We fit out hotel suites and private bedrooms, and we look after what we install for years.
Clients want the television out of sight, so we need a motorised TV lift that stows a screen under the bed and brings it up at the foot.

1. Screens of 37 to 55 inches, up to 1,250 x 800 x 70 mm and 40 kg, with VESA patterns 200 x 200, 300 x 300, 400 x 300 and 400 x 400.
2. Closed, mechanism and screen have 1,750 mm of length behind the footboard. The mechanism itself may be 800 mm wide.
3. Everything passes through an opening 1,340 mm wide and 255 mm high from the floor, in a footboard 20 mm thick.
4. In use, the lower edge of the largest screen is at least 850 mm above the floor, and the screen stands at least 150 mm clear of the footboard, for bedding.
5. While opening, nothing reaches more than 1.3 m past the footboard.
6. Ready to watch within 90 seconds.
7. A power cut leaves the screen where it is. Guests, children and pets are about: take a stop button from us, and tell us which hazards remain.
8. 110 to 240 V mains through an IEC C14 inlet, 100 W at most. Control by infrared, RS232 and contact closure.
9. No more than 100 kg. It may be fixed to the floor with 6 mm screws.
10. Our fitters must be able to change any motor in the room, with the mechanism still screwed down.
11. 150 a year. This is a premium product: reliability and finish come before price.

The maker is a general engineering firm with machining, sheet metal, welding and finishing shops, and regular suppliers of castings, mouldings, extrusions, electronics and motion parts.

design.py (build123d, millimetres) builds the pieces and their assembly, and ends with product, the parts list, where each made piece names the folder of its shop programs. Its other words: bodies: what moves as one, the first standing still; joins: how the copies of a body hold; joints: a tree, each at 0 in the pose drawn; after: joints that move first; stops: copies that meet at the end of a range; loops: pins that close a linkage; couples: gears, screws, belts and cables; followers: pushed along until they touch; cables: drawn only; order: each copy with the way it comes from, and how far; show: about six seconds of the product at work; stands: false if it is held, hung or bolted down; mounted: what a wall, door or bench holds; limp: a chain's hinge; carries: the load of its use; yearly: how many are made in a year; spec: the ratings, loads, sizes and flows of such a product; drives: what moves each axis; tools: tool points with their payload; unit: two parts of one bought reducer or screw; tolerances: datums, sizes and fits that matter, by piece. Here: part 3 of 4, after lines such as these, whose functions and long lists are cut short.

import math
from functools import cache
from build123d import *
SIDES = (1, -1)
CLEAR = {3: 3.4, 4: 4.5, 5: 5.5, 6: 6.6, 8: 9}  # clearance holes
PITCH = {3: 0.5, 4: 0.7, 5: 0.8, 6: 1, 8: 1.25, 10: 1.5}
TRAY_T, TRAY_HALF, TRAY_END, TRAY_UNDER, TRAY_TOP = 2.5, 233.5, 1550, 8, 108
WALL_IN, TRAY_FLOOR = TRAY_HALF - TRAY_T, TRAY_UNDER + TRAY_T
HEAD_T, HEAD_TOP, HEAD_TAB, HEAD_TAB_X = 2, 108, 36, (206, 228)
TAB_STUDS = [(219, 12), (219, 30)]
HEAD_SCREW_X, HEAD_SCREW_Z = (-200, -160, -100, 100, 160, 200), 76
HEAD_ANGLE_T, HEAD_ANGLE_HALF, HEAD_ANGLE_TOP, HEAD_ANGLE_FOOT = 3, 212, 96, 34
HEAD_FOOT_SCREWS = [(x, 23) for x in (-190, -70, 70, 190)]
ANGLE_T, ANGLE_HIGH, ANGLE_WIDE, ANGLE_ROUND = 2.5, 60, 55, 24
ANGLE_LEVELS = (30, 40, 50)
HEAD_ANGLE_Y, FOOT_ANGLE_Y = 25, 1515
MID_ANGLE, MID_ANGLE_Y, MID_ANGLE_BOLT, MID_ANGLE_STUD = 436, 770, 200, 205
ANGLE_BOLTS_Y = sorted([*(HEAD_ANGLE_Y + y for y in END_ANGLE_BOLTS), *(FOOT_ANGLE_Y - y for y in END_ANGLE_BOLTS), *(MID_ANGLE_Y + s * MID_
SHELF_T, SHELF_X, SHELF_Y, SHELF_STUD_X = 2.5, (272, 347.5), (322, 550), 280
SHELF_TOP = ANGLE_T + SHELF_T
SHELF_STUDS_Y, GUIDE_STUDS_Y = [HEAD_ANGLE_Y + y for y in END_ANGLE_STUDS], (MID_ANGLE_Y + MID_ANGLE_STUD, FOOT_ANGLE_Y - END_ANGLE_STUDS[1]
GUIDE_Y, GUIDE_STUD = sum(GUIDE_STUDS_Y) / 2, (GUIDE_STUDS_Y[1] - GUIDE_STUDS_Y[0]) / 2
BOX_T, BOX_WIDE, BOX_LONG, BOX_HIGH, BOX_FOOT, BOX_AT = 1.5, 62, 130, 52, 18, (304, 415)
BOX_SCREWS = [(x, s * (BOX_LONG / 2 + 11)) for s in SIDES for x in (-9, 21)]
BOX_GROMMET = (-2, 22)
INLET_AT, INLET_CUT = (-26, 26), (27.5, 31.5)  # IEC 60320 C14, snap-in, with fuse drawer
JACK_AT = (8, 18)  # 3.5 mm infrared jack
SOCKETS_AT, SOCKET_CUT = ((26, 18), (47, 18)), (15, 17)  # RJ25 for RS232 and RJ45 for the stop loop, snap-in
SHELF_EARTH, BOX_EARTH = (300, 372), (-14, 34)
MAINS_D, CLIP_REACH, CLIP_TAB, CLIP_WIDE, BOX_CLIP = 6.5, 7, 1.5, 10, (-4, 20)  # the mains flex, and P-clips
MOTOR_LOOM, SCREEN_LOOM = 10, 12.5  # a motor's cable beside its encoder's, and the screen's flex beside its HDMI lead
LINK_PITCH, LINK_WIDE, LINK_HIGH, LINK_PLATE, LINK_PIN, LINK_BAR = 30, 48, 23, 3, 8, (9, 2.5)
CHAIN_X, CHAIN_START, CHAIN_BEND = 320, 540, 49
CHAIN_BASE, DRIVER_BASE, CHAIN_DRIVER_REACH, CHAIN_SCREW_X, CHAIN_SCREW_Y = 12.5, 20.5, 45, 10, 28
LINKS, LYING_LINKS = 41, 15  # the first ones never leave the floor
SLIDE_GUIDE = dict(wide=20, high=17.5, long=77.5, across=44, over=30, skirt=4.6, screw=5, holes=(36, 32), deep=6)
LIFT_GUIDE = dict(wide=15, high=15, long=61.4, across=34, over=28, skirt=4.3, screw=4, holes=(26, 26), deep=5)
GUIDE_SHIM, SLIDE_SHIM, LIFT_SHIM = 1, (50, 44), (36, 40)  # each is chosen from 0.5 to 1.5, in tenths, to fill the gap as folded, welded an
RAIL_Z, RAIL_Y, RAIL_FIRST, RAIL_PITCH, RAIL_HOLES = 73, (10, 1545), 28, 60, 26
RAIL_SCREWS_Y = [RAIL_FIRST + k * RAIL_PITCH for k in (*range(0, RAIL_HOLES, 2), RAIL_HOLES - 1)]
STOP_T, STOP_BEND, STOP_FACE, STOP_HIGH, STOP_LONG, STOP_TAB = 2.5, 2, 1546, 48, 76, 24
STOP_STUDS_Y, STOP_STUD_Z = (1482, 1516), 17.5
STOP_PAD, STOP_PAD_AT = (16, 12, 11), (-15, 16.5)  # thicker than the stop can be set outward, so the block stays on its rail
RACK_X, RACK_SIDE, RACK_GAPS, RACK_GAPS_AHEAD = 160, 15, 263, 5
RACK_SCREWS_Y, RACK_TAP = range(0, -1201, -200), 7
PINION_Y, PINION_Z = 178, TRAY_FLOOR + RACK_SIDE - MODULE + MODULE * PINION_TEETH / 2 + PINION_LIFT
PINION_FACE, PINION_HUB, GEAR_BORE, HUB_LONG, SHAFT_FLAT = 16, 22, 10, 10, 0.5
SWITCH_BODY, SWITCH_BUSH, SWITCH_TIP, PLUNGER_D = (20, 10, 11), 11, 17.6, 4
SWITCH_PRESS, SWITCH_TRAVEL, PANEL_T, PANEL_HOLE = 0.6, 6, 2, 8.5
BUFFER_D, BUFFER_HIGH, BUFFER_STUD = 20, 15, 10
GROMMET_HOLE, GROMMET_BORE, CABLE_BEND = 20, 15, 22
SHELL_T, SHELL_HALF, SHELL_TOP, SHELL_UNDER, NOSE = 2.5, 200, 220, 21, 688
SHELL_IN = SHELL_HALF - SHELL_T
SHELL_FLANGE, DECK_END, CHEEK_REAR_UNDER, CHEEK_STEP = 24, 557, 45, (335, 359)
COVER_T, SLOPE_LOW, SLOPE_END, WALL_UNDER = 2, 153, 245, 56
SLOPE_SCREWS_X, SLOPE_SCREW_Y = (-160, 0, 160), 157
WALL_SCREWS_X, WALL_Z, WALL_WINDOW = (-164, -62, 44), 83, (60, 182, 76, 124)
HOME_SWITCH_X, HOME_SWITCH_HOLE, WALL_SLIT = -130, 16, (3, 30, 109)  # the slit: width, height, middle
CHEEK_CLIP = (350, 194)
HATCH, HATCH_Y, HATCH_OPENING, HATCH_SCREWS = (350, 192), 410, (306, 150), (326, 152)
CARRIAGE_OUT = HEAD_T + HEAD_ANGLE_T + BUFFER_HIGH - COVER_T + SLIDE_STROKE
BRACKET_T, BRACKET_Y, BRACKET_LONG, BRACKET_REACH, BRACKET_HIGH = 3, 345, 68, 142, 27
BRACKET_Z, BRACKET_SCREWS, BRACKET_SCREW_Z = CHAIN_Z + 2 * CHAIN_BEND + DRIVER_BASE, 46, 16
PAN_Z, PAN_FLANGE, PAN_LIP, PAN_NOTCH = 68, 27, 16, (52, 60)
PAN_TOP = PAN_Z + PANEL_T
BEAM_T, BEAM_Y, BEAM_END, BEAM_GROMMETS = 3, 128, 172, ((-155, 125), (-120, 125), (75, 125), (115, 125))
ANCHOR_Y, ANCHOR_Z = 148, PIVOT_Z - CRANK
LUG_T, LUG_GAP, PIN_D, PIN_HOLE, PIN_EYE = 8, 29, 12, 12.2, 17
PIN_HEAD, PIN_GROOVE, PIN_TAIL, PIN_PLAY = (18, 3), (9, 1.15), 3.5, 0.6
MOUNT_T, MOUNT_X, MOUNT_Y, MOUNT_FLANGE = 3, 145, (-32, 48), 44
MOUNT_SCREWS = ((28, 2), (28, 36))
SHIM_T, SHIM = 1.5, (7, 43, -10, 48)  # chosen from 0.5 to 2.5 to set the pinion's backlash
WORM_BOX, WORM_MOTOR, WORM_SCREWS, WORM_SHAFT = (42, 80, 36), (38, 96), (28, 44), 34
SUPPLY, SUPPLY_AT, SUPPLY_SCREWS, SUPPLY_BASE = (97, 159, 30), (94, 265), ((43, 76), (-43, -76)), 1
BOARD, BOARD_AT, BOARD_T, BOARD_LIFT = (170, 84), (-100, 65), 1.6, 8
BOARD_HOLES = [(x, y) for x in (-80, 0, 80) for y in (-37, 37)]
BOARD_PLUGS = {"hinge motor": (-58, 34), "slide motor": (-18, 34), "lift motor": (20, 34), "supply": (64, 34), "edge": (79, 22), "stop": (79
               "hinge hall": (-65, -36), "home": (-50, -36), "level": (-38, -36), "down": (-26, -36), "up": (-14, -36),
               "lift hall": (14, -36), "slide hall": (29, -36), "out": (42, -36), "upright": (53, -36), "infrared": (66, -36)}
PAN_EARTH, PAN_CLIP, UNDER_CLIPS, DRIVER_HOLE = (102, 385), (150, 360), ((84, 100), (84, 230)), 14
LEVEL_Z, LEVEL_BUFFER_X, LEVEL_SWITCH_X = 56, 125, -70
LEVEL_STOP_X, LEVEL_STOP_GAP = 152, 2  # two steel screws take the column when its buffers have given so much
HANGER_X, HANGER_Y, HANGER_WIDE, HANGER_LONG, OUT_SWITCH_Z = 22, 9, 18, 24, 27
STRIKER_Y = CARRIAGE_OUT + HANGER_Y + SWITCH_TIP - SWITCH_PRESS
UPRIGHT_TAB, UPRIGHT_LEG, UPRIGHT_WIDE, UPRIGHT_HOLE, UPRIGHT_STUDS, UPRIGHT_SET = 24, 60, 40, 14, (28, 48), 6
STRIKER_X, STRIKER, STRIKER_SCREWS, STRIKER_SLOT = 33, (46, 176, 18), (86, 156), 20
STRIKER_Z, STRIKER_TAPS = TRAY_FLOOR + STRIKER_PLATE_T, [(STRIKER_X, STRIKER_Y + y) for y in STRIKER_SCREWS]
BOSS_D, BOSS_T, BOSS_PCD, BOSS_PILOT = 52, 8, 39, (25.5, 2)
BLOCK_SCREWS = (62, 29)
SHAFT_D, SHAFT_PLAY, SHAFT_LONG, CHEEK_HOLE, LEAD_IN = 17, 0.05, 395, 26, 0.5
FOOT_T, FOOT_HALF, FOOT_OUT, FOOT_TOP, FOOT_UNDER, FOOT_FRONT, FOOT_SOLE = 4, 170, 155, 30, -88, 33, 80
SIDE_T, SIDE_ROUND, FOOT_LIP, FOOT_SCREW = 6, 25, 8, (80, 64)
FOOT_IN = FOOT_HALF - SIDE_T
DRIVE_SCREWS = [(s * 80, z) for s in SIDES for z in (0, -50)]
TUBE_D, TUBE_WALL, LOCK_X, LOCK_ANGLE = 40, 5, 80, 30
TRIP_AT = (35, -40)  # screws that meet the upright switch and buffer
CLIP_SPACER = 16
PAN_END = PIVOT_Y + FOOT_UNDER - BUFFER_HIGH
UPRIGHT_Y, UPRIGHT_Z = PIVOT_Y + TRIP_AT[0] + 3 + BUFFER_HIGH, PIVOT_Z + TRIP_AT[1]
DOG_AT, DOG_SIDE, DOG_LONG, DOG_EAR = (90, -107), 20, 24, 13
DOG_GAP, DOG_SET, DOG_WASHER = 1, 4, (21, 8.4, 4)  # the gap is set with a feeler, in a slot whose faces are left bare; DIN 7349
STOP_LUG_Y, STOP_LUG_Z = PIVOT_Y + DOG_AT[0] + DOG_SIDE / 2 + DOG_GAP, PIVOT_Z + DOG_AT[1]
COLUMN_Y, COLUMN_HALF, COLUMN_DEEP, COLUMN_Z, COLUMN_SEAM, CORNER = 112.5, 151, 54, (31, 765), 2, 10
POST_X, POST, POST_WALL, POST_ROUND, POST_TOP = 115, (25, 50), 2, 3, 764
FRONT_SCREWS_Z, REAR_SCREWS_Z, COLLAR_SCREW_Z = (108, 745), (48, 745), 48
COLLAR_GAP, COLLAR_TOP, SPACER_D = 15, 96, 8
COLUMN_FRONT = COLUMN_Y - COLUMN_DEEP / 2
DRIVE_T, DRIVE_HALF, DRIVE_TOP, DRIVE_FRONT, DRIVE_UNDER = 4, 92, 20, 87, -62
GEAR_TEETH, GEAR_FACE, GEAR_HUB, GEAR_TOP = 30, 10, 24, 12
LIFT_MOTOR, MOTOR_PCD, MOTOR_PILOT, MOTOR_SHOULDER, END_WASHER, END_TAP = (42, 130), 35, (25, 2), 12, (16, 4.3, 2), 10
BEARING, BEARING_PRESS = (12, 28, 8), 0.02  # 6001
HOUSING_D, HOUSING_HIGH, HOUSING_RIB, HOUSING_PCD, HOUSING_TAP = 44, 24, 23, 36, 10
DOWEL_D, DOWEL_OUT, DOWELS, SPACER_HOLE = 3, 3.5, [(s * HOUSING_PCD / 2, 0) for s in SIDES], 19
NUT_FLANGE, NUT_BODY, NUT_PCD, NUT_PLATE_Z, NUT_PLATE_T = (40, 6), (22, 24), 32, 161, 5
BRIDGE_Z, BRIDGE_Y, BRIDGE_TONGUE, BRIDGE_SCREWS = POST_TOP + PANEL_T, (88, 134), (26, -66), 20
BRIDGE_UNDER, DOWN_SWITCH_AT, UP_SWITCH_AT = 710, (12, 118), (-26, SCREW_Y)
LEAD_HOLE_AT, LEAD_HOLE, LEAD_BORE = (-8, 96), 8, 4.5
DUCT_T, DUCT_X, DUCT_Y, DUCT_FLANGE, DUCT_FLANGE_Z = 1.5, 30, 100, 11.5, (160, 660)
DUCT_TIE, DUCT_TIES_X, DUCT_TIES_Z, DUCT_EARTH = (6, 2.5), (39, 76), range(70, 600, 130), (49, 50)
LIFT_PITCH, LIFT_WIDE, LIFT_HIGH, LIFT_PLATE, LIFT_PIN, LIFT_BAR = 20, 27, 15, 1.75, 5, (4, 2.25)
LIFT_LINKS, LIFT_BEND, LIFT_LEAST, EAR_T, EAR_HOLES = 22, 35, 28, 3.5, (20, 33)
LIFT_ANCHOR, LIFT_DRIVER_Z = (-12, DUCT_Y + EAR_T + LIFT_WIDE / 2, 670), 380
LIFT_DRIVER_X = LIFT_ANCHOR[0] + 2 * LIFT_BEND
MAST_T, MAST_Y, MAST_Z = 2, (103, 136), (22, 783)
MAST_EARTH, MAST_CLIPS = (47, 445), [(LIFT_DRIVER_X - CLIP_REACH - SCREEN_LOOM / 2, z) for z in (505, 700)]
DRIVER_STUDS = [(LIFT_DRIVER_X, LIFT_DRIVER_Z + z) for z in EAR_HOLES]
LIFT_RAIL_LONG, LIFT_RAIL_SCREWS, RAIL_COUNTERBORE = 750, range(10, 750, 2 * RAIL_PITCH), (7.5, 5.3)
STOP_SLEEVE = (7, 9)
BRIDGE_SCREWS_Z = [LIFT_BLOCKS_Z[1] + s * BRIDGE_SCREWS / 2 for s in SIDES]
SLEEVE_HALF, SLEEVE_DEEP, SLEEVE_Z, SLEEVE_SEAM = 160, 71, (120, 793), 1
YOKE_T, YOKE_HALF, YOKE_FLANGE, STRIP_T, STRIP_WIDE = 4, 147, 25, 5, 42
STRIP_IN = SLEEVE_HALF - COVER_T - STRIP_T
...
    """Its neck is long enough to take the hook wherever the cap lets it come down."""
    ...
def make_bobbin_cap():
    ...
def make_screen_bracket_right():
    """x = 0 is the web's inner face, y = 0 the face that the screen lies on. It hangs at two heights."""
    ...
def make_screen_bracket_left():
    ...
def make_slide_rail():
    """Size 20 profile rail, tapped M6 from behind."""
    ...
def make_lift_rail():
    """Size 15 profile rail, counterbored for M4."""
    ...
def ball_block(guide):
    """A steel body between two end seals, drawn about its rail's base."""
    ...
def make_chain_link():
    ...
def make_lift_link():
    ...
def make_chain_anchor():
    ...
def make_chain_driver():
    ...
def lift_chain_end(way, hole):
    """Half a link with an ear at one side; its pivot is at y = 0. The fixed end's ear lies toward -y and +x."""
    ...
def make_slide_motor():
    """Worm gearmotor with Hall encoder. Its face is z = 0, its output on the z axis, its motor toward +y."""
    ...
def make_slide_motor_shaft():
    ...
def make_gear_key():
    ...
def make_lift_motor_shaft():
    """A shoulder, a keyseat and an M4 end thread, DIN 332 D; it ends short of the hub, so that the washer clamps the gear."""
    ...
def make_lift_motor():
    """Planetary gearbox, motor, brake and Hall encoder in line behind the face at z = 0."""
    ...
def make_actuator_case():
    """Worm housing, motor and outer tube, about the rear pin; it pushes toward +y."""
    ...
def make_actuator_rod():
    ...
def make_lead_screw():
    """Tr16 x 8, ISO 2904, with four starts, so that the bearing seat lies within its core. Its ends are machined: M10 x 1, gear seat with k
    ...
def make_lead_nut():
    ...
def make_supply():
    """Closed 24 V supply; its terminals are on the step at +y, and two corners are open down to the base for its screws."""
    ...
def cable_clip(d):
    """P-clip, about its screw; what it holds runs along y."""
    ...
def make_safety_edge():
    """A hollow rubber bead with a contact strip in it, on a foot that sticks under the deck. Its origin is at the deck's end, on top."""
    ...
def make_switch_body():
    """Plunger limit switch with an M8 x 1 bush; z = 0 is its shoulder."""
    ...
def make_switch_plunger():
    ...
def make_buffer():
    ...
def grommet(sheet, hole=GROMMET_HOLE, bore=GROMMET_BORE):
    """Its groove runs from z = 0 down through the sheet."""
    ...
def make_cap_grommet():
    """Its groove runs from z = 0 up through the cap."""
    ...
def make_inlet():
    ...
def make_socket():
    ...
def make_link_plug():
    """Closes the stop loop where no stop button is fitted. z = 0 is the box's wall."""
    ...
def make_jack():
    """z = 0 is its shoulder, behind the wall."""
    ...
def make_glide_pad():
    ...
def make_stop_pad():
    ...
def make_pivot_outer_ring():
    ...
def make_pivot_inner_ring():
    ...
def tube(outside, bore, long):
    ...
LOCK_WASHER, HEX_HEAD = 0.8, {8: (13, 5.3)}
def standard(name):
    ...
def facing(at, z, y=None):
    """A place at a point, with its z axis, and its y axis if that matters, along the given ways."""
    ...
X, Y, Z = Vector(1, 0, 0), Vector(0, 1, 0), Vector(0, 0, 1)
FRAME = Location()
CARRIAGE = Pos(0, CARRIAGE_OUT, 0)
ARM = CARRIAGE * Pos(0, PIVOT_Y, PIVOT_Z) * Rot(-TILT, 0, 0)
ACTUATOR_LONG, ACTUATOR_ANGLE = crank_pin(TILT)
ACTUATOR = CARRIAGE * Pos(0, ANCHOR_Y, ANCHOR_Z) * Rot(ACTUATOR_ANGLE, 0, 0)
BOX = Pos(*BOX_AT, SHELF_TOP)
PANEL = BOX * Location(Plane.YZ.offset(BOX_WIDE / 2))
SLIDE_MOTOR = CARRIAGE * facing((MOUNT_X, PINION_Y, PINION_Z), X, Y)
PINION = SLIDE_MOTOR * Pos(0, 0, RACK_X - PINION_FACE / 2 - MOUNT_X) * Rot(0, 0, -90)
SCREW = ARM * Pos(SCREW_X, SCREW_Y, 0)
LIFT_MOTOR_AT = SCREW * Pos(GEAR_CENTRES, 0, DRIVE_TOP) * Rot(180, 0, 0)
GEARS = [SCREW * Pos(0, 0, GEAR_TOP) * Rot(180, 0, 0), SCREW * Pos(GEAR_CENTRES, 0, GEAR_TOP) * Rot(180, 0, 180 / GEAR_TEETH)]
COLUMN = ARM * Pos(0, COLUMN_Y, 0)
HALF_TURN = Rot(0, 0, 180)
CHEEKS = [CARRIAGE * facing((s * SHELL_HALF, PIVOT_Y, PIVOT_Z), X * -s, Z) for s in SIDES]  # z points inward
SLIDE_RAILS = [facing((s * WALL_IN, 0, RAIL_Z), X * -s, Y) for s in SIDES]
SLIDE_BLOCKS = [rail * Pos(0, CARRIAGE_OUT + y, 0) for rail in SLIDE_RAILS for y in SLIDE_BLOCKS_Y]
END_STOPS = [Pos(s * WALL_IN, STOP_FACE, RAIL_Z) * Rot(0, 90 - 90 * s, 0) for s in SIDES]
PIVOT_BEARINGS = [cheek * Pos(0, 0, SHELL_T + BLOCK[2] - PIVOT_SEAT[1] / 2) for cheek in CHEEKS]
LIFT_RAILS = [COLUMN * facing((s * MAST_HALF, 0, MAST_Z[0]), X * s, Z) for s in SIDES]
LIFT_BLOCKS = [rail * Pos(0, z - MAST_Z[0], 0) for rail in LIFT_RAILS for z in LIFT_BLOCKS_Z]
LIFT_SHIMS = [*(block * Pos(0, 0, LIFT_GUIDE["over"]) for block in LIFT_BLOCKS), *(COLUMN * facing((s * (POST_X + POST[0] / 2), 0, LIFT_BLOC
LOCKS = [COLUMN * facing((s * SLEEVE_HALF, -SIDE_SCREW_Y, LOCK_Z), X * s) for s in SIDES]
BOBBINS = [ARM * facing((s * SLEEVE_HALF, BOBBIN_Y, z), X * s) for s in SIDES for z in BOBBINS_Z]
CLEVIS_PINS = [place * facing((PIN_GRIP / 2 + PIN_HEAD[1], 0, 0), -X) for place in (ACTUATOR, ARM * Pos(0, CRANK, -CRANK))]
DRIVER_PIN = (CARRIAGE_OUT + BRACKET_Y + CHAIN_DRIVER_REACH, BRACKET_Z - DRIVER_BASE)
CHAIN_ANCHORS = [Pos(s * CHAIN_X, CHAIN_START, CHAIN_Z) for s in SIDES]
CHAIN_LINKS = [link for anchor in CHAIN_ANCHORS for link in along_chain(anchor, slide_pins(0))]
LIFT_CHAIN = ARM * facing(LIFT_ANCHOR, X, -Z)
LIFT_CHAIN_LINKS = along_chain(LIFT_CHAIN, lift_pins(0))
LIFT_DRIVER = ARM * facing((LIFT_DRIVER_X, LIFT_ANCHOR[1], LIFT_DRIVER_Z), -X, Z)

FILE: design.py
# Each switch: the body that carries it, its place, what presses it, and whether it is pressed now
SWITCHES = {
    "home": ("carriage", CARRIAGE * facing((HOME_SWITCH_X, COVER_T + PANEL_T, WALL_Z), -Y, Z), "Head angle-1", False),
    "out": ("carriage", CARRIAGE * facing((HANGER_X, HANGER_Y, OUT_SWITCH_Z), Y, Z), "Striker-1", True),
    "level": ("carriage", CARRIAGE * facing((LEVEL_SWITCH_X, PAN_END - PANEL_T, LEVEL_Z), Y, Z), "Foot plate-1", False),
    "upright": ("carriage", CARRIAGE * facing((SHELL_IN - UPRIGHT_HOLE, UPRIGHT_Y + PANEL_T, UPRIGHT_Z), -Y, X), "Trip screw-1", False),
    "down": ("column", ARM * facing((*DOWN_SWITCH_AT, BRIDGE_Z), Z, Y), "Mast crown-1", True),
    "up": ("column", ARM * facing((*UP_SWITCH_AT, BRIDGE_Z + PANEL_T), -Z, X), "Nut plate-1", False),
}
BUFFERS = [CARRIAGE * facing((0, COVER_T, WALL_Z), -Y),
           *[CARRIAGE * facing((s * LEVEL_BUFFER_X, PAN_END, LEVEL_Z), Y) for s in SIDES],
           CARRIAGE * facing((UPRIGHT_HOLE - SHELL_IN, UPRIGHT_Y, UPRIGHT_Z), -Y),
           *[COLUMN * facing((s * POST_X, 0, BRIDGE_Z + PANEL_T), Z) for s in SIDES]]
BUFFER_BODIES = ["carriage"] * 4 + ["column"] * 2
LEVEL_STOPS = [CARRIAGE * facing((s * LEVEL_STOP_X, PAN_END, LEVEL_Z), Y) for s in SIDES]
DOGS = [ARM * facing((s * FOOT_HALF, *DOG_AT), X * s, Z) for s in SIDES]
STUDS = [Pos(*SHELF_EARTH, ANGLE_T), CARRIAGE * Pos(*PAN_EARTH, PAN_Z), ARM * facing((DUCT_EARTH[0], DUCT_Y, DUCT_EARTH[1]), -Y),
         BOX * facing((BOX_EARTH[0], -BOX_LONG / 2, BOX_EARTH[1]), Y), ARM * facing((MAST_EARTH[0], MAST_Y[1], MAST_EARTH[1]), -Y)]
STUD_SHEETS, STUD_BODIES = (SHELF_T, PANEL_T, DUCT_T, BOX_T, MAST_T), ["frame", "carriage", "column", "frame", "sleeve"]
CLIPS = [BOX * Pos(*BOX_CLIP), CARRIAGE * Pos(*PAN_CLIP, PAN_TOP) * HALF_TURN]

# P-clips hold a loom on each side of the hinge: the lift motor's on the near side, the screen's on the far side.
# Two more hold the slide motor's under the pan, and two the screen's in the mast.
CHEEK_CLIPS = [CARRIAGE * facing((s * SHELL_IN, *CHEEK_CLIP), X * -s, Y * s) for s in SIDES]
FOOT_CLIPS = [ARM * facing((s * FOOT_SCREW[0], FOOT_SCREW[1], FOOT_TOP - FOOT_T - CLIP_SPACER), -Z, Y * -s) for s in SIDES]
MOTOR_CLIPS = [CHEEK_CLIPS[0], FOOT_CLIPS[0], *(CARRIAGE * facing((*at, PAN_Z), -Z, -Y) for at in UNDER_CLIPS)]
SCREEN_CLIPS = [CHEEK_CLIPS[1], FOOT_CLIPS[1], *(ARM * facing((x, MAST_Y[1] - MAST_T, z), -Y, -Z) for x, z in MAST_CLIPS)]
STUD_CLIPS, CLIP_SHEETS, CLIP_BODIES = CHEEK_CLIPS + MOTOR_CLIPS[2:] + SCREEN_CLIPS[2:], (SHELL_T,) * 2 + (PANEL_T,) * 2 + (MAST_T,) * 2, ["carriage"] * 4 + ["sleeve"] * 2
UNDER = Rot(180, 0, 0)

# Fasteners: standard, body (or one for each copy), places. Each place's z axis points out of the work.
# Every screw and nut without a nylon ring or toothed washer gets medium threadlocker, except on the covers and the board.
FASTENERS = {
    "Angle screw": ("ISO7380 M6x12", "frame", [facing((s * (TRAY_HALF + ANGLE_T), y, ANGLE_LEVELS[0]), X * s) for s in SIDES for y in ANGLE_BOLTS_Y]),
    "Angle nut": ("ISO10511 M6", "frame", [facing((s * WALL_IN, y, ANGLE_LEVELS[0]), X * -s) for s in SIDES for y in ANGLE_BOLTS_Y]),
    "Head screw": ("ISO7380 M6x12", "frame", [facing((x, 0, HEAD_SCREW_Z), -Y) for x in HEAD_SCREW_X]),
    "Tab stud": ("STUD M3x10", "frame", [Pos(x, y, HEAD_TOP - HEAD_T) for x, y in TAB_STUDS]),
    "Head foot screw": ("ISO7380 M6x16", "frame", [facing((x, y, TRAY_UNDER), -Z) for x, y in HEAD_FOOT_SCREWS]),
    "Rack screw": ("ISO7380 M5x8", "frame", [facing((RACK_X, CARRIAGE_OUT + PINION_Y + y, TRAY_UNDER), -Z) for y in RACK_SCREWS_Y]),
    "Striker screw": ("ISO7380 M4x8", "frame", [Pos(x, y, STRIKER_Z + TRAY_T) for x, y in STRIKER_TAPS]),
    "Shelf stud": ("STUD M4x10", "frame", [Pos(s * SHELF_STUD_X, y) for s in SIDES for y in (*SHELF_STUDS_Y, *GUIDE_STUDS_Y)]),
    "Box screw": ("ISO7380 M4x6", "frame", [BOX * Pos(x, y, BOX_T) for x, y in BOX_SCREWS]),
    "Jack nut": ("ISO4035 M6x0.5", "frame", [PANEL * Pos(*JACK_AT)]),
    "Anchor screw": ("ISO7380 M4x10", "frame", [Pos(s * CHAIN_X + t * CHAIN_SCREW_X, CHAIN_START - CHAIN_SCREW_Y, SHELF_TOP + CHAIN_FOOT) for s in SIDES for t in SIDES]),
    "Rail screw": ("ISO7380 M6x10", "frame", [facing((s * TRAY_HALF, y, RAIL_Z), X * s) for s in SIDES for y in RAIL_SCREWS_Y]),
    "Stop stud": ("STUD M5x12", "frame", [facing((s * (WALL_IN - STOP_T), y, RAIL_Z + STOP_STUD_Z), X * s) for s in SIDES for y in STOP_STUDS_Y]),
    "Clip screw": ("ISO7380 M4x6", ["frame", "carriage"], [clip * Pos(0, 0, CLIP_TAB) for clip in CLIPS]),
    "Loom stud": ("STUD M4x10", CLIP_BODIES, [clip * Pos(0, 0, -t) for clip, t in zip(STUD_CLIPS, CLIP_SHEETS)]),
    "Loom screw": ("ISO7380 M4x30", "column", [clip * Pos(0, 0, -CLIP_SPACER - FOOT_T) * UNDER for clip in FOOT_CLIPS]),
    "Loom nut": ("ISO10511 M4", CLIP_BODIES + ["column"] * 2, [clip * Pos(0, 0, CLIP_TAB) for clip in STUD_CLIPS + FOOT_CLIPS]),
    "Earth stud": ("STUD M4x10", STUD_BODIES, STUDS),
    "Earth washer": ("DIN6798 M4", STUD_BODIES, [stud * Pos(0, 0, t) for stud, t in zip(STUDS, STUD_SHEETS)]),
    "Earth nut": ("ISO4032 M4", STUD_BODIES, [stud * Pos(0, 0, t + LOCK_WASHER) for stud, t in zip(STUDS, STUD_SHEETS)]),
    "Slide block screw": ("ISO4762 M5x8", "carriage", [block * Pos(x, y, SLIDE_GUIDE["over"] + GUIDE_SHIM + SHELL_T) for block in SLIDE_BLOCKS for y, x in square(*SLIDE_GUIDE["holes"])]),
    "Bearing block screw": ("ISO4762 M6x16", "carriage", [cheek * Pos(x, y) * UNDER for cheek in CHEEKS for x, y in square(*BLOCK_SCREWS)]),
    "Boss screw": ("ISO10642 M4x20", "carriage", [cheek * Pos(x, y, -BOSS_T) * UNDER for cheek in CHEEKS for x, y in circle(BOSS_PCD)]),
    "Slope screw": ("ISO7380 M5x8", "carriage", [CARRIAGE * ON_SLOPE * Pos(x, 0) for x in SLOPE_SCREWS_X]),
    "Wall screw": ("ISO7380 M4x6", "carriage", [CARRIAGE * facing((x, 0, WALL_Z), -Y) for x in WALL_SCREWS_X]),
    "Hatch screw": ("ISO7380 M4x8", "carriage", [CARRIAGE * Pos(x, HATCH_Y + y, SHELL_TOP + COVER_T) for x, y in square(*HATCH_SCREWS)]),
    "Bracket screw": ("ISO7380 M5x8", "carriage", [CARRIAGE * facing((s * (SHELL_HALF + BRACKET_T), BRACKET_Y + t * BRACKET_SCREWS / 2, BRACKET_Z + BRACKET_SCREW_Z), X * s) for s in SIDES for t in SIDES]),
    "Driver screw": ("ISO7380 M4x8", "carriage", [CARRIAGE * Pos(s * CHAIN_X + t * CHAIN_SCREW_X, BRACKET_Y, BRACKET_Z + BRACKET_T) for s in SIDES for t in SIDES]),
    "Mount screw": ("ISO7380 M5x10", "carriage", [CARRIAGE * Pos(MOUNT_X + x, PINION_Y + y, PAN_TOP) for x, y in MOUNT_SCREWS]),
    "Slide motor screw": ("ISO7380 M4x10", "carriage", [SLIDE_MOTOR * Pos(x, y, MOUNT_T) for x, y in square(*WORM_SCREWS)]),
    "Upright stud": ("STUD M4x10", "carriage", [CARRIAGE * facing((s * SHELL_HALF, UPRIGHT_Y + y, UPRIGHT_Z), X * -s) for s in SIDES for y in UPRIGHT_STUDS]),
    "Supply screw": ("ISO7380 M3x5", "carriage", [CARRIAGE * Pos(SUPPLY_AT[0] + x, SUPPLY_AT[1] + y, PAN_TOP + SUPPLY_BASE) for x, y in SUPPLY_SCREWS]),
    "Standoff": ("STANDOFF M3x8", "carriage", [CARRIAGE * Pos(BOARD_AT[0] + x, BOARD_AT[1] + y, PAN_Z) for x, y in BOARD_HOLES]),
    "Board screw": ("ISO7380 M3x6", "carriage", [CARRIAGE * Pos(BOARD_AT[0] + x, BOARD_AT[1] + y, PAN_Z + BOARD_LIFT + BOARD_T) for x, y in BOARD_HOLES]),
    "Switch nut": ("ISO4035 M8x1", [body for body, *_ in SWITCHES.values()], [place * Pos(0, 0, PANEL_T) for _, place, *_ in SWITCHES.values()]),
    "Buffer nut": ("ISO4032 M8", BUFFER_BODIES, [place * Pos(0, 0, -PANEL_T) * UNDER for place in BUFFERS]),
    "Level stop screw": ("ISO4017 M8x20", "carriage", [stop * Pos(0, 0, BUFFER_HIGH - LEVEL_STOP_GAP - HEX_HEAD[8][1]) for stop in LEVEL_STOPS]),
    "Level stop nut": ("ISO4032 M8", "carriage", LEVEL_STOPS + [stop * Pos(0, 0, -PANEL_T) * UNDER for stop in LEVEL_STOPS]),
    "Pin clip": ("DIN6799 9", ["carriage", "column"], [pin * Pos(0, 0, PIN_HEAD[1] + PIN_GRIP + 0.02) for pin in CLEVIS_PINS]),
    "Gear set screw": ("ISO4026 M5x6", "pinion", [PINION * facing((GEAR_BORE / 2 - SHAFT_FLAT + 6, 0, PINION_FACE + HUB_LONG / 2), X)]),
    "Gear end screw": ("ISO7380 M4x10", "lift motor", [GEARS[1] * Pos(0, 0, GEAR_FACE + HUB_LONG + END_WASHER[2])]),
    "Housing dowel": ("ISO2338 3x10", "column", [SCREW * Pos(x, y, DRIVE_TOP - DOWEL_OUT + 10) * UNDER for x, y in DOWELS]),
    "Screw nut": ("ISO4035 M10x1", "lead screw", [SCREW * Pos(0, 0, GEAR_UNDER) * UNDER]),

    "Shaft set screw": ("ISO4026 M5x12", "column", [ARM * AT_LOCK * Pos(0, 0, (SHAFT_D - SHAFT_PLAY - TUBE_D) / 2 + 12)]),
    "Trip screw": ("ISO4762 M6x25", "column", [ARM * facing((s * FOOT_IN, *TRIP_AT), X * -s) for s in SIDES]),
    "Dog screw": ("ISO4762 M8x25", "column", [dog * Pos(0, 0, -SIDE_T - DOG_WASHER[2]) * UNDER for dog in DOGS]),
    "Drive screw": ("ISO7380 M8x16", "column", [ARM * facing((x, FOOT_OUT, z), Y) for x, z in DRIVE_SCREWS]),
    "Housing screw": ("ISO7380 M4x12", "column", [SCREW * facing((x, y, DRIVE_TOP - DRIVE_T), -Z) for x, y in circle(HOUSING_PCD)]),
    "Lift motor screw": ("ISO7380 M4x10", "column", [LIFT_MOTOR_AT * Pos(x, y, DRIVE_T) for x, y in circle(MOTOR_PCD)]),
    "Lift block screw": ("ISO4762 M4x8", "column", [block * Pos(x, y, LIFT_GUIDE["over"] + GUIDE_SHIM + POST_WALL) for block in LIFT_BLOCKS for y, x in square(*LIFT_GUIDE["holes"])]),
    "Bridge screw": ("ISO7380 M4x10", "column", [COLUMN * facing((s * (POST_X + POST[0] / 2 + GUIDE_SHIM + PANEL_T), 0, z), X * s) for s in SIDES for z in BRIDGE_SCREWS_Z]),
    "Lift anchor screw": ("ISO7380 M4x6", "column", [ARM * facing((LIFT_ANCHOR[0], DUCT_Y - DUCT_T, LIFT_ANCHOR[2] + z), -Y) for z in EAR_HOLES]),
    "Lift driver stud": ("STUD M4x10", "sleeve", [ARM * facing((x, MAST_Y[1], z), -Y) for x, z in DRIVER_STUDS]),
    "Column screw": ("ISO7380 M4x10", "column", [COLUMN * facing((s * POST_X, t * COLUMN_DEEP / 2, z), Y * t) for t, rows in ((-1, FRONT_SCREWS_Z), (1, REAR_SCREWS_Z)) for s in SIDES for z in rows]),
    "Collar screw": ("ISO7380 M4x30", "column", [ARM * facing((s * POST_X, COLUMN_FRONT - COLLAR_GAP - COVER_T, COLLAR_SCREW_Z), -Y) for s in SIDES]),
    "Lift rail screw": ("ISO4762 M4x16", "sleeve", [rail * Pos(0, y, LIFT_RAIL_SEAT) for rail in LIFT_RAILS for y in LIFT_RAIL_SCREWS[1:]]),
    "Lift stop screw": ("ISO4762 M4x25", "sleeve", [rail * Pos(0, LIFT_RAIL_SCREWS[0], LIFT_RAIL_SEAT + STOP_SLEEVE[1]) for rail in LIFT_RAILS]),
    "Lift rail nut": ("ISO4032 M4", "sleeve", [rail * Pos(0, y, -MAST_T) * UNDER for rail in LIFT_RAILS for y in LIFT_RAIL_SCREWS]),
    "Nut screw": ("ISO7380 M4x10", "sleeve", [SCREW * Pos(x, y, NUT_PLATE_Z + NUT_PLATE_T) for x, y in circle(NUT_PCD)]),
    "Cap screw": ("ISO7380 M6x12", "sleeve", [COLUMN * Pos(x, y, SLEEVE_Z[1] + COVER_T) for x, y in CAP_SCREWS]),
    "Sleeve screw": ("ISO7380 M4x6", "sleeve", [*[COLUMN * facing((s * FACE_SCREW_X, t * SLEEVE_DEEP / 2, FACE_SCREW_Z), Y * t) for t in SIDES for s in SIDES],
                                                *[COLUMN * facing((s * SLEEVE_HALF, t * SIDE_SCREW_Y, z), X * s) for s in SIDES for t in SIDES for z in SIDE_SCREWS_Z if (t, z) != (-1, LOCK_Z)]]),
    "Bobbin screw": ("ISO10642 M5x35", "sleeve", [bobbin * Pos(0, 0, BOBBIN_TALL + BOBBIN_CAP[1]) for bobbin in BOBBINS]),
    "Lock screw": ("ISO7380 M4x30", "sleeve", [lock * Pos(0, 0, BOBBIN_LONG + WING_T) for lock in LOCKS]),
}


def behind(name, grip):
    """Where the nuts of those screws stand."""
    return [place * Pos(0, 0, -grip) * UNDER for place in FASTENERS[name][2]]


def sunk(name, depth):
    return [place * Pos(0, 0, -depth) for place in FASTENERS[name][2]]


FASTENERS |= {
    "Head nut": ("ISO10511 M6", "frame", behind("Head screw", HEAD_T + HEAD_ANGLE_T)),
    "Head foot nut": ("ISO10511 M6", "frame", behind("Head foot screw", TRAY_T + HEAD_ANGLE_T)),
    "Shelf nut": ("ISO10511 M4", "frame", sunk("Shelf stud", -SHELF_TOP)),
    "Stop nut": ("ISO10511 M5", "frame", sunk("Stop stud", -STOP_T - TRAY_T)),
    "Upright nut": ("ISO10511 M4", "carriage", sunk("Upright stud", -SHELL_T - PANEL_T)),
    "Lift driver nut": ("ISO4032 M4", "sleeve", sunk("Lift driver stud", -MAST_T - EAR_T)),
    "Box nut": ("CLINCH M4", "frame", behind("Box screw", BOX_T + SHELF_T)),
    "Anchor nut": ("CLINCH M4", "frame", behind("Anchor screw", CHAIN_FOOT + SHELF_T)),
    "Clip nut": ("CLINCH M4", ["frame", "carriage"], [clip * Pos(0, 0, -t) * UNDER for clip, t in zip(CLIPS, (SHELF_T, PANEL_T))]),
    "Hatch nut": ("CLINCH M4", "carriage", behind("Hatch screw", COVER_T + SHELL_T)),
    "Wall nut": ("CLINCH M4", "carriage", behind("Wall screw", COVER_T + PANEL_T)),
    "Slope nut": ("CLINCH M5", "carriage", behind("Slope screw", COVER_T + BEAM_T)),
    "Bracket nut": ("CLINCH M5", "carriage", behind("Bracket screw", BRACKET_T + SHELL_T)),
    "Mount nut": ("CLINCH M5", "carriage", behind("Mount screw", PANEL_T + SHIM_T + MOUNT_T)),
    "Supply nut": ("CLINCH M3", "carriage", behind("Supply screw", SUPPLY_BASE + PANEL_T)),
    "Drive nut": ("CLINCH M8", "column", behind("Drive screw", FOOT_T + DRIVE_T)),
    "Rivet nut": ("RIVNUT M4", "column", [*sunk("Column screw", COVER_T), *sunk("Collar screw", COLLAR_GAP + 2 * COVER_T), *sunk("Bridge screw", PANEL_T + GUIDE_SHIM)]),
}


def fasteners(name):
    size, _, places = FASTENERS[name]
    return [place * standard(size) for place in places]


def placed(piece, places):
    return [place * piece for place in places]


if __name__ == "__main__":
    end_angle_right, end_angle_left = make_end_angle_right(), make_end_angle_left()
    inner_ring, outer_ring = tube(17.1, BEARING[0], BEARING[2]), tube(BEARING[1], 17.7, BEARING[2])
    bearing_seats = [SCREW * Pos(0, 0, DRIVE_TOP + z) for z in (0, HOUSING_HIGH - BEARING[2])]
    assembly = Compound(children=[
        FRAME * make_tray(),  # Tray-1
        FRAME * make_head_plate(),  # Head plate-1
        FRAME * make_head_angle(),  # Head angle-1
        Pos(TRAY_HALF, HEAD_ANGLE_Y, 0) * end_angle_right,  # End angle right-1
        Pos(-TRAY_HALF, FOOT_ANGLE_Y, 0) * HALF_TURN * end_angle_right,  # End angle right-2
        Pos(-TRAY_HALF, HEAD_ANGLE_Y, 0) * end_angle_left,  # End angle left-1
        Pos(TRAY_HALF, FOOT_ANGLE_Y, 0) * HALF_TURN * end_angle_left,  # End angle left-2
        *placed(make_middle_angle(), [Pos(s * TRAY_HALF, MID_ANGLE_Y, 0) * Rot(0, 0, 90 - 90 * s) for s in SIDES]),  # Middle angle
        *placed(make_chain_shelf(), [Pos(0, 0, ANGLE_T), Pos(0, 0, SHELF_TOP) * Rot(0, 180, 0)]),  # Chain shelf
        *placed(make_chain_guide(), [Pos(0, GUIDE_Y, ANGLE_T) * Rot(0, 0, 90 - 90 * s) for s in SIDES]),  # Chain guide
        BOX * make_connector_box(),  # Connector box-1
        PANEL * Pos(*INLET_AT) * make_inlet(),  # Mains inlet-1
        PANEL * Pos(*JACK_AT, -BOX_T) * make_jack(),  # Infrared jack-1
        PANEL * Pos(*SOCKETS_AT[1]) * make_socket(),  # Stop socket-1
        PANEL * Pos(*SOCKETS_AT[1]) * make_link_plug(),  # Link plug-1
        PANEL * Pos(*SOCKETS_AT[0]) * make_socket(),  # Serial socket-1
        BOX * facing((BOX_GROMMET[0], BOX_LONG / 2, BOX_GROMMET[1]), Y) * grommet(BOX_T),  # Box grommet-1
        *placed(make_slide_rail(), SLIDE_RAILS),  # Slide rail
        *placed(make_end_stop(), END_STOPS),  # End stop
        *placed(make_stop_pad(), [stop * Pos(STOP_PAD_AT[0], 0, s * STOP_PAD_AT[1]) for stop in END_STOPS for s in SIDES]),  # Stop pad
        Pos(0, 0, TRAY_FLOOR) * make_striker_plate(),  # Striker plate-1
        Pos(STRIKER_X, STRIKER_Y, STRIKER_Z) * make_striker(),  # Striker-1
        Pos(RACK_X, CARRIAGE_OUT + PINION_Y, TRAY_FLOOR) * make_rack(),  # Rack-1
        *placed(make_chain_anchor(), CHAIN_ANCHORS),  # Chain anchor
        *placed(make_chain_link(), CHAIN_LINKS),  # Chain link
        *placed(make_chain_driver(), [Pos(s * CHAIN_X, *DRIVER_PIN) * UNDER for s in SIDES]),  # Chain driver
        CARRIAGE * make_carriage_shell(),  # Carriage shell-1
        CARRIAGE * make_carriage_pan(),  # Carriage pan-1
        CARRIAGE * make_anchor_beam(),  # Anchor beam-1
        *placed(make_anchor_lug(), [CARRIAGE * Pos(s * (LUG_GAP + LUG_T) / 2, ANCHOR_Y, ANCHOR_Z) for s in SIDES]),  # Anchor lug
        *placed(make_stop_lug(), [CARRIAGE * Pos(s * SHELL_IN, STOP_LUG_Y, STOP_LUG_Z) * Rot(0, 90 - 90 * s, 0) for s in SIDES]),  # Stop lug
        CARRIAGE * make_sloped_cover(),  # Sloped cover-1
        CARRIAGE * Pos(0, HATCH_Y, SHELL_TOP) * make_hatch(),  # Hatch-1
        CARRIAGE * Pos(0, DECK_END, SHELL_TOP) * make_safety_edge(),  # Safety edge-1
        *placed(make_chain_bracket(), [CARRIAGE * Pos(s * SHELL_HALF, BRACKET_Y, BRACKET_Z) * Rot(0, 0, 90 - 90 * s) for s in SIDES]),  # Chain bracket
        *placed(ball_block(SLIDE_GUIDE), SLIDE_BLOCKS),  # Slide block
        *placed(make_slide_shim(), [block * Pos(0, 0, SLIDE_GUIDE["over"]) for block in SLIDE_BLOCKS]),  # Slide shim
        CARRIAGE * Pos(MOUNT_X, PINION_Y, PINION_Z) * make_motor_mount(),  # Motor mount-1
        CARRIAGE * Pos(MOUNT_X, PINION_Y, PAN_Z - SHIM_T) * make_mount_shim(),  # Mount shim-1
        SLIDE_MOTOR * make_slide_motor(),  # Slide motor-1
        SLIDE_MOTOR * Rot(0, 0, -90) * make_slide_motor_shaft(),  # Slide motor shaft-1
        PINION * make_pinion(),  # Pinion-1
        CARRIAGE * Pos(HANGER_X, HANGER_Y, PAN_Z) * make_switch_hanger(),  # Switch hanger-1
        *placed(make_upright_bracket(), [CARRIAGE * Pos(s * SHELL_IN, UPRIGHT_Y, UPRIGHT_Z) * Rot(0, 90 - 90 * s, 0) for s in SIDES]),  # Upright bracket
        *placed(make_switch_body(), [place for _, place, _, _ in SWITCHES.values()]),  # Limit switch
        *placed(make_switch_plunger(), [place * Pos(0, 0, -SWITCH_PRESS * pressed) for _, place, _, pressed in SWITCHES.values()]),  # Switch plunger
        *placed(make_buffer(), BUFFERS),  # Buffer
        *placed(grommet(BEAM_T), [CARRIAGE * facing((x, BEAM_Y, z), -Y) for x, z in BEAM_GROMMETS]),  # Beam grommet
        CARRIAGE * Pos(*SUPPLY_AT, PAN_TOP) * make_supply(),  # Power supply-1
        *placed(cable_clip(MAINS_D), CLIPS),  # Cable clip
        *placed(cable_clip(MOTOR_LOOM), MOTOR_CLIPS),  # Motor clip
        *placed(cable_clip(SCREEN_LOOM), SCREEN_CLIPS),  # Screen clip
        *placed(tube(SPACER_D, 4.3, CLIP_SPACER), [clip * UNDER for clip in FOOT_CLIPS]),  # Clip spacer
        CARRIAGE * Pos(*BOARD_AT, PAN_Z + BOARD_LIFT) * make_control_board(),  # Control board-1
        ACTUATOR * make_actuator_case(),  # Actuator-1
        ACTUATOR * Pos(0, ACTUATOR_LONG, 0) * make_actuator_rod(),  # Actuator rod-1
        *placed(make_clevis_pin(), CLEVIS_PINS),  # Clevis pin
        *placed(make_bearing_block(), [cheek * Pos(0, 0, SHELL_T) for cheek in CHEEKS]),  # Bearing block
        *placed(make_pivot_outer_ring(), PIVOT_BEARINGS),  # Pivot outer ring
        *placed(make_pivot_inner_ring(), PIVOT_BEARINGS),  # Pivot inner ring
        *placed(make_pivot_boss(), [cheek * Pos(0, 0, -BOSS_T) for cheek in CHEEKS]),  # Pivot boss
        ARM * facing((-SHAFT_LONG / 2, 0, 0), X) * make_pivot_shaft(),  # Pivot shaft-1
        ARM * make_foot_plate(),  # Foot plate-1
        *placed(make_foot_side(), [ARM * Pos(s * (FOOT_HALF - SIDE_T / 2), 0, 0) for s in SIDES]),  # Foot side
        *placed(make_stop_dog(), DOGS),  # Stop dog
        *placed(tube(*DOG_WASHER), [dog * Pos(0, 0, -SIDE_T) * UNDER for dog in DOGS]),  # Dog washer
        ARM * make_torque_tube(),  # Torque tube-1
        *placed(make_crank(), [ARM * Pos(s * (LUG_GAP + LUG_T) / 2, 0, 0) for s in SIDES]),  # Crank
        *placed(make_post(), [COLUMN * Pos(s * POST_X, 0, 0) * Rot(0, 0, 90 - 90 * s) for s in SIDES]),  # Post
        ARM * make_cable_duct(),  # Cable duct-1
        ARM * make_drive_bracket(),  # Drive bracket-1
        SCREW * Pos(0, 0, DRIVE_TOP) * make_bearing_housing(),  # Bearing housing-1
        *placed(outer_ring, bearing_seats),  # Bearing outer ring
        *placed(inner_ring, bearing_seats),  # Bearing inner ring
        SCREW * make_lead_screw(),  # Lead screw-1
        SCREW * Pos(0, 0, NUT_PLATE_Z) * UNDER * make_lead_nut(),  # Lead nut-1
        *placed(make_gear_spacer(), [SCREW * Pos(0, 0, z) for z in (GEAR_TOP, DRIVE_TOP + BEARING[2])]),  # Gear spacer
        *placed(make_lift_gear(), GEARS),  # Lift gear
        *placed(make_gear_key(), GEARS),  # Gear key
        GEARS[1] * Pos(0, 0, GEAR_FACE + HUB_LONG) * tube(*END_WASHER),  # Gear end washer-1
        LIFT_MOTOR_AT * make_lift_motor(),  # Lift motor-1
        LIFT_MOTOR_AT * Rot(0, 0, 180 / GEAR_TEETH) * make_lift_motor_shaft(),  # Lift motor shaft-1
        ARM * make_bridge(),  # Bridge-1
        SCREW * Pos(0, 0, STEADY_TOP) * UNDER * make_steady_bush(),  # Steady bush-1
        ARM * Pos(*LEAD_HOLE_AT, BRIDGE_Z + PANEL_T) * grommet(PANEL_T, LEAD_HOLE, LEAD_BORE),  # Lead grommet-1
        *placed(ball_block(LIFT_GUIDE), LIFT_BLOCKS),  # Lift block
        *placed(make_lift_shim(), LIFT_SHIMS),  # Lift shim
        LIFT_CHAIN * lift_chain_end(-1, 4),  # Lift anchor-1
        *placed(make_lift_link(), LIFT_CHAIN_LINKS),  # Lift link
        LIFT_DRIVER * lift_chain_end(1, CLEAR[4]),  # Lift driver-1
        COLUMN * make_column_front(),  # Column front-1
        COLUMN * HALF_TURN * make_column_rear(),  # Column rear-1
        ARM * make_collar(),  # Collar-1
        *placed(tube(SPACER_D, 4.3, COLLAR_GAP), [ARM * facing((s * POST_X, COLUMN_FRONT, COLLAR_SCREW_Z), -Y) for s in SIDES]),  # Collar spacer
        ARM * make_mast(),  # Mast-1
        SCREW * Pos(0, 0, NUT_PLATE_Z) * make_nut_plate(),  # Nut plate-1
        COLUMN * Pos(0, 0, MAST_Z[1]) * make_mast_crown(),  # Mast crown-1
        *placed(make_lift_rail(), LIFT_RAILS),  # Lift rail
        *placed(tube(STOP_SLEEVE[0], 4.3, STOP_SLEEVE[1]), [rail * Pos(0, LIFT_RAIL_SCREWS[0], LIFT_RAIL_SEAT) for rail in LIFT_RAILS]),  # Stop spacer
        COLUMN * Pos(0, 0, SLEEVE_Z[1]) * make_yoke(),  # Yoke-1
        *placed(make_side_strip(), [COLUMN * Pos(s * (STRIP_IN + STRIP_T / 2), 0, 0) for s in SIDES]),  # Side strip
        COLUMN * make_sleeve_front(),  # Sleeve front-1
        COLUMN * HALF_TURN * make_sleeve_rear(),  # Sleeve rear-1
        *placed(make_glide_pad(), [COLUMN * Pos(s * POST_X, t * (SLEEVE_DEEP / 2 - COVER_T - PAD[1] / 2), PAD_Z) for t in (-1, 1) for s in SIDES]),  # Glide pad
        COLUMN * Pos(0, 0, SLEEVE_Z[1]) * make_top_cap(),  # Top cap-1
        COLUMN * Pos(CABLE_EXIT_X, 0, SLEEVE_Z[1]) * make_cap_grommet(),  # Cap grommet-1
        *placed(make_bobbin(), BOBBINS),  # Bobbin
        *placed(make_bobbin_cap(), [bobbin * Pos(0, 0, BOBBIN_TALL) for bobbin in BOBBINS]),  # Bobbin cap
        *placed(tube(SPACER_D, 4.3, BOBBIN_LONG), LOCKS),  # Lock spacer
        ARM * Pos(WING_X, WING_FACE, 0) * make_screen_bracket_right(),  # Screen bracket right-1
        ARM * Pos(-WING_X, WING_FACE, 0) * make_screen_bracket_left(),  # Screen bracket left-1
        *fasteners("Angle screw"),  # Angle screw
        *fasteners("Angle nut"),  # Angle nut
        *fasteners("Head screw"),  # Head screw
        *fasteners("Tab stud"),  # Tab stud
        *fasteners("Head foot screw"),  # Head foot screw
        *fasteners("Rack screw"),  # Rack screw
        *fasteners("Striker screw"),  # Striker screw
        *fasteners("Shelf stud"),  # Shelf stud
        *fasteners("Box screw"),  # Box screw
        *fasteners("Jack nut"),  # Jack nut
        *fasteners("Anchor screw"),  # Anchor screw
        *fasteners("Rail screw"),  # Rail screw
        *fasteners("Stop stud"),  # Stop stud
        *fasteners("Clip screw"),  # Clip screw
        *fasteners("Loom stud"),  # Loom stud
        *fasteners("Loom screw"),  # Loom screw
        *fasteners("Loom nut"),  # Loom nut
        *fasteners("Earth stud"),  # Earth stud
        *fasteners("Earth washer"),  # Earth washer
        *fasteners("Earth nut"),  # Earth nut
        *fasteners("Slide block screw"),  # Slide block screw
        *fasteners("Bearing block screw"),  # Bearing block screw
        *fasteners("Boss screw"),  # Boss screw
        *fasteners("Slope screw"),  # Slope screw
        *fasteners("Wall screw"),  # Wall screw
        *fasteners("Hatch screw"),  # Hatch screw
        *fasteners("Bracket screw"),  # Bracket screw
        *fasteners("Driver screw"),  # Driver screw
        *fasteners("Mount screw"),  # Mount screw
        *fasteners("Slide motor screw"),  # Slide motor screw
        *fasteners("Upright stud"),  # Upright stud
        *fasteners("Supply screw"),  # Supply screw
        *fasteners("Standoff"),  # Standoff
        *fasteners("Board screw"),  # Board screw
        *fasteners("Switch nut"),  # Switch nut
        *fasteners("Buffer nut"),  # Buffer nut
        *fasteners("Level stop screw"),  # Level stop screw
        *fasteners("Level stop nut"),  # Level stop nut
        *fasteners("Pin clip"),  # Pin clip
        *fasteners("Gear set screw"),  # Gear set screw
        *fasteners("Gear end screw"),  # Gear end screw
        *fasteners("Housing dowel"),  # Housing dowel
        *fasteners("Screw nut"),  # Screw nut
        *fasteners("Shaft set screw"),  # Shaft set screw
        *fasteners("Trip screw"),  # Trip screw
        *fasteners("Dog screw"),  # Dog screw
        *fasteners("Drive screw"),  # Drive screw
        *fasteners("Housing screw"),  # Housing screw
        *fasteners("Lift motor screw"),  # Lift motor screw
        *fasteners("Lift block screw"),  # Lift block screw
        *fasteners("Bridge screw"),  # Bridge screw
        *fasteners("Lift anchor screw"),  # Lift anchor screw
        *fasteners("Lift driver stud"),  # Lift driver stud
        *fasteners("Column screw"),  # Column screw
        *fasteners("Collar screw"),  # Collar screw
        *fasteners("Lift rail screw"),  # Lift rail screw
        *fasteners("Lift stop screw"),  # Lift stop screw
        *fasteners("Lift rail nut"),  # Lift rail nut
        *fasteners("Nut screw"),  # Nut screw
        *fasteners("Cap screw"),  # Cap screw
        *fasteners("Sleeve screw"),  # Sleeve screw
        *fasteners("Bobbin screw"),  # Bobbin screw
        *fasteners("Lock screw"),  # Lock screw
        *fasteners("Head nut"),  # Head nut
        *fasteners("Head foot nut"),  # Head foot nut
        *fasteners("Shelf nut"),  # Shelf nut
        *fasteners("Stop nut"),  # Stop nut
        *fasteners("Upright nut"),  # Upright nut
        *fasteners("Lift driver nut"),  # Lift driver nut
        *fasteners("Box nut"),  # Box nut
        *fasteners("Anchor nut"),  # Anchor nut
        *fasteners("Clip nut"),  # Clip nut
        *fasteners("Hatch nut"),  # Hatch nut
        *fasteners("Wall nut"),  # Wall nut
        *fasteners("Slope nut"),  # Slope nut
        *fasteners("Bracket nut"),  # Bracket nut
        *fasteners("Mount nut"),  # Mount nut
        *fasteners("Supply nut"),  # Supply nut
        *fasteners("Drive nut"),  # Drive nut
        *fasteners("Rivet nut"),  # Rivet nut
    ])


# The product

def names(piece, count, first=1):
    return [f"{piece}-{k}" for k in range(first, first + count)]


def point(place, *at):
    return [round(v, 3) for v in (place * Pos(*at)).position]


def way(place, along=Z):
    return [round(v, 6) + 0.0 for v in (place * Pos(along)).position - place.position]


def made(material, finish, *pieces):
    return {name: {"folder": name.lower().replace(" ", "_"), "material": material, "finish": finish} for name in pieces}


def bought(name, material, finish, grams, **more):
    return {"bought": name, "material": material, "finish": finish, "grams": grams, **more}


def tapped(d, points, z0, z1, pitch=None, male=False):
    return [{"male": male, "d": d, "pitch": pitch or PITCH[d], "from": [x, y, z0], "to": [x, y, z1]} for x, y in points]


def block_threads(guide):
    return tapped(guide["screw"], square(*guide["holes"][::-1]), guide["over"], guide["over"] - guide["deep"] - 1)


def put(copies, along=None, travel=30, **more):
    copies = [copies] if isinstance(copies, str) else copies
    return {"put": copies, **({"from": list(along), "travel": travel} if along is not None else {}), **more}


def fit(name, *only, travel=None, then=(), **more):
    """Steps that put in the fasteners of that name, or those numbered, each along its own axis; then is the way on to the outside."""
    size, _, places = FASTENERS[name]
    ways = {}
    for k, place in enumerate(places, 1):
        if k in only or not only:
            ways.setdefault(tuple(way(place, -Z if size.startswith(("STUD", "STANDOFF")) else Z)), []).append(f"{name}-{k}")
    travel = travel or 3 + (float(size.rpartition("x")[2]) if "x" in size and "ISO403" not in size else 8)
    return [put(copies, path=[list(Vector(along) * travel), *map(list, then)]) if then else put(copies, along, travel, **more) for along, copies in ways.items()]


def group(name, *steps):
    return {"group": name, "steps": list(steps)}


def fit_switch(k):
    place = list(SWITCHES.values())[k - 1][1]
    return [put([f"Limit switch-{k}", f"Switch plunger-{k}"], way(place, -Z), SWITCH_TIP + 1), *fit("Switch nut", k)]


def fit_buffer(k):
    return [put(f"Buffer-{k}", way(BUFFERS[k - 1]), BUFFER_STUD + 1), *fit("Buffer nut", k)]


def fit_earth(k):
    return [*fit("Earth washer", k), *fit("Earth nut", k)]


def clinched(host, *steps):
    """A group, named after a piece, in which that piece first gets its clinch nuts and studs."""
    inserts = {name: [k for k, other in enumerate(hosts, 1) if other == host] for name, hosts in SET_IN.items() if host in hosts}
    return group(host.lower(), put(host), *[step for name, only in inserts.items() for step in fit(name, *only)], *steps)


def link_body(side, k):
    """The body of link k, counted from 1 at the anchor."""
    return "frame" if k <= LYING_LINKS else f"{side} link {k}"


def lift_body(k):
    return f"lift link {k}" if k else "column"


def run(body, datum, *corners):
    """A cable's course on one body: straight from corner to corner, with every corner rounded."""
    corners = [Vector(c) for c in corners]
    legs = [b - a for a, b in zip(corners, corners[1:])]
    room = [leg.length / (1 if k in (0, len(legs) - 1) else 2) for k, leg in enumerate(legs)]
    stations = [(corners[0], legs[0])]
    for p, a, b, *rooms in zip(corners[1:], legs, legs[1:], room, room[1:]):
        reach = min(max(CABLE_BEND * math.tan(math.radians(a.get_angle(b)) / 2), 3), *rooms)
        stations += [(p - a.normalized() * reach, a), (p + b.normalized() * reach, b)]
    stations.append((corners[-1], legs[-1]))
    return [[body, point(datum, *p), way(datum, along.normalized())] for k, (p, along) in enumerate(stations) if k == 0 or (p - stations[k - 1][0]).length > 0.5]


def cable(d, *runs, finish="black rubber"):
    return {"d": d, "finish": finish, "through": [station for stations in runs for station in stations]}

def twin(wire):
    """A switch's two wires, side by side."""
    beside = lambda s: [[body, list(Vector(p) + Vector(way(ARM if body == "column" else CARRIAGE, Vector(s, s, s) * LEAD / 2.8))), along] for body, p, along in wire["through"]]
    return [cable(LEAD, beside(s), finish=finish) for s, finish in zip(SIDES, ("red plastic", "black plastic"))]


def in_carriage(*corners):
    return run("carriage", CARRIAGE, *corners)


def plug(name, z):
    """From that socket on the board, straight up to z."""
    x, y = (a + b for a, b in zip(BOARD_AT, BOARD_PLUGS[name]))
    return (x, y, PAN_Z + BOARD_LIFT + BOARD_T), (x, y, z)


def from_board(name, k, dx, dz):
    """From that socket over the board and through grommet k of the beam."""
    x, z = BEAM_GROMMETS[k][0] + dx, BEAM_GROMMETS[k][1] + dz
    foot, top = plug(name, z)
    return foot, top, *([(x, BEAM_Y - 28, z)] if abs(top[0] - x) > 1 else []), (x, BEAM_Y + 35, z)


def through_clip(screw, s, z, *reaches):
    """The straight of the mains flex in a clip on a sheet at z, whose eye stands on side s of its screw."""
    return [(screw[0] + s * (CLIP_REACH + MAINS_D / 2), screw[1] + reach, z + MAINS_D / 2 + 1) for reach in reaches]


def terminal(k, z):
    """From z down onto the supply's terminal k: 0 to 2 are L, N and earth, 3 and 4 are 0 V and 24 V."""
    x, y = SUPPLY_AT[0] + 28 - 10 * k, SUPPLY_AT[1] + SUPPLY[1] / 2 - 8
    return (x, y, z), (x, y, PAN_TOP + SUPPLY_STEP)


def in_chain(side, lane):
    """A cable's course along a lane of one of the slide's chains."""
    links = CHAIN_LINKS[CHAINS[side]:]
    mouth = ["frame", point(links[0], lane, -LINK_PITCH / 2, 0), list(Y)]
    return [mouth, *([link_body(side, k), point(links[k - 1], lane, LINK_PITCH / 2, 0), way(links[k - 1], Y)] for k in (1, *range(LYING_LINKS, LINKS + 1)))]


def from_box(d, start, dx, dz, lane, *end):
    """From a socket's back in the connector box through its grommet, along a lane of the near chain and the bracket's edge, and in by the cheek's window."""
    x, z, y, top = BOX_GROMMET[0] + dx, BOX_GROMMET[1] + dz, 295 - 0.8 * lane, DRIVER_PIN[1]
    return cable(d, run("frame", BOX, *start, (x, BOX_LONG / 2 + 3, z)), in_chain("near", lane),
                 in_carriage((CHAIN_X + lane, BRACKET_Y + 25, top), (CHAIN_X + lane, y, top + 10), (SHELL_HALF + 50, y, 146), (SHELL_HALF - 25, y, 152), *end))


def beside(off, *corners):
    """The corners of a cable that starts so far off a loom's middle, and keeps its place in the bends."""
    off, corners, points = Vector(off), [Vector(c) for c in corners], []
    ways = [(b - a).normalized() for a, b in zip(corners, corners[1:])]
    for corner, a, b in zip(corners, ways[:1] + ways, ways + ways[-1:]):
        off = off - a * (off.dot(a + b) / a.dot(a + b))
        points.append(corner + off)
    return points


def in_loom(off, eye, before, after):
    """A cable's corners in a loom that runs along y through a clip's eye, with the loom's corners before and after it."""
    x, y, z = eye
    return beside(off, eye, (x, y - 18, z), *before[::-1])[:0:-1] + beside(off, eye, (x, y + 18, z), *after)[1:]


def at_cheek(s, off, before=(), after=()):
    r = (MOTOR_LOOM if s > 0 else SCREEN_LOOM) / 2
    return in_loom(off, (s * (SHELL_IN - r - 1), CHEEK_CLIP[0], CHEEK_CLIP[1] - CLIP_REACH - r), before, after)


def round_pivot(s, off, lane, start, before=()):
    """Through both clips of side s, and the bow between them, which lies along the torque tube so that the hinge twists it:
    a cable's course on the carriage, and its corners on the column as far as its lane of the duct."""
    r = (MOTOR_LOOM if s > 0 else SCREEN_LOOM) / 2
    eye = (s * (FOOT_SCREW[0] - CLIP_REACH - r), FOOT_SCREW[1], FOOT_TOP - FOOT_T - CLIP_SPACER - r - 1)
    under_drive = [] if s > 0 else [(eye[0], 103, -45), (lane, 103, -45)]
    return (in_carriage(*start, *at_cheek(s, off, before, [(s * 140, 425, 168), (s * 140, 470, 160)])),
            [*in_loom(off, eye, [(s * 78, 0, -47), (s * 45, 0, -47)], under_drive), (lane, DUCT_LANE, 22)])


def to_column(d, start, s, off, lane, z, *end, finish="black rubber"):
    """Round the pivot, and up a lane of the duct as far as z."""
    on_carriage, corners = round_pivot(s, off, lane, start)
    return cable(d, on_carriage, run("column", ARM, *corners, (lane, DUCT_LANE, z), *end), finish=finish)


def through_lift(corners, top, y, *end):
    """On up the duct, over its wall at top, and along the lift's chain at y into the mast."""
    x, z = LIFT_ANCHOR[0], LIFT_ANCHOR[2]
    links = [[lift_body(k), point(link, LIFT_ANCHOR[1] - y, LIFT_PITCH / 2, 0), way(link, Y)] for k, link in enumerate(LIFT_CHAIN_LINKS, 1)]
    return [*run("column", ARM, *corners, (*tuple(corners[-1])[:2], top), (x, y, top), (x, y, z + 10)), *links, *run("sleeve", ARM, (LIFT_DRIVER_X, y, LIFT_DRIVER_Z + 10), *end)]


def to_screen(d, off, lane, top, y):
    """From the far chain's mouth to the top cap. off is its place in the loom."""
    driver = [(-CHAIN_X, BRACKET_Y + 25, DRIVER_PIN[1]), (-CHAIN_X, 325, DRIVER_PIN[1] + 3), (-240, 272, 135), (-172, 282, 170)]
    on_carriage, corners = round_pivot(-1, (off, 0, 0), lane, (), driver)
    x, clipped, out = LIFT_DRIVER_X, MAST_Y[1] - MAST_T - 1 - SCREEN_LOOM / 2 - off, COLUMN_Y - off
    return cable(d, in_chain("far", off), on_carriage,
                 through_lift(corners, top, y, (x, y, 430), (x, clipped, 480), (x, clipped, 720), (x, out, 755), (x, out, 775), (x + 21, out, SLEEVE_Z[1] + 3)))


BLACK, STEEL, LOADED, COVERS = "#0e0e10 paint", "mild steel S235", "structural steel S355", "aluminium 5052-H32"
BRIGHT_SCREWS = ("Angle screw", "Angle nut", "Head screw", "Rail screw", "Slope screw", "Hatch screw", "Bracket screw", "Stop nut", "Boss screw", "Bobbin screw")
SLIDE_UNIT, LIFT_UNIT = "profile rail guide HGR20T x 1535 with two HGH20CA ball blocks", "profile rail guide HGR15R x 750 with two HGH15CA ball blocks"
CHAIN_UNIT, LIFT_CHAIN_UNIT = "energy chain 36 x 18 inside, pitch 30, R38, without camber", "energy chain 20 x 10 inside, pitch 20, R28, snap-open"
PIVOT_UNIT = "spherical plain bearing GE17C, 17 x 30 x 14, PTFE lined"
SLIDE_DRIVE = "DC motor 24 V 30 W in, with worm gear 60:1, 45 rpm, 2 N m, and Hall encoder"
HINGE_DRIVE = "linear actuator 24 V 90 W in, 8 kN at 4.5 mm/s, 7.5 mm/s free, 305 to 465 between pins, worm stage and 4 mm screw, with push-only safety nut, spring brake, end switches and Hall encoder"
LIFT_DRIVE = "DC motor 24 V 50 W in, with planetary gear 14:1, 190 rpm, 1.7 N m, 24 V power-off brake and Hall encoder"
SCREW_UNIT, SWITCH_UNIT = "lead screw Tr16x8 P2 x 785 with flange nut, ends machined", "plunger limit switch M8x1, 24 V 1 A, normally closed with 4k7 across the contact, opens at 0.5 of 6 travel"
OUT, UP = way(ARM, Y), way(ARM)
IN, DOWN = way(ARM, -Y), way(ARM, -Z)
CHAINS = {"near": 0, "far": LINKS}
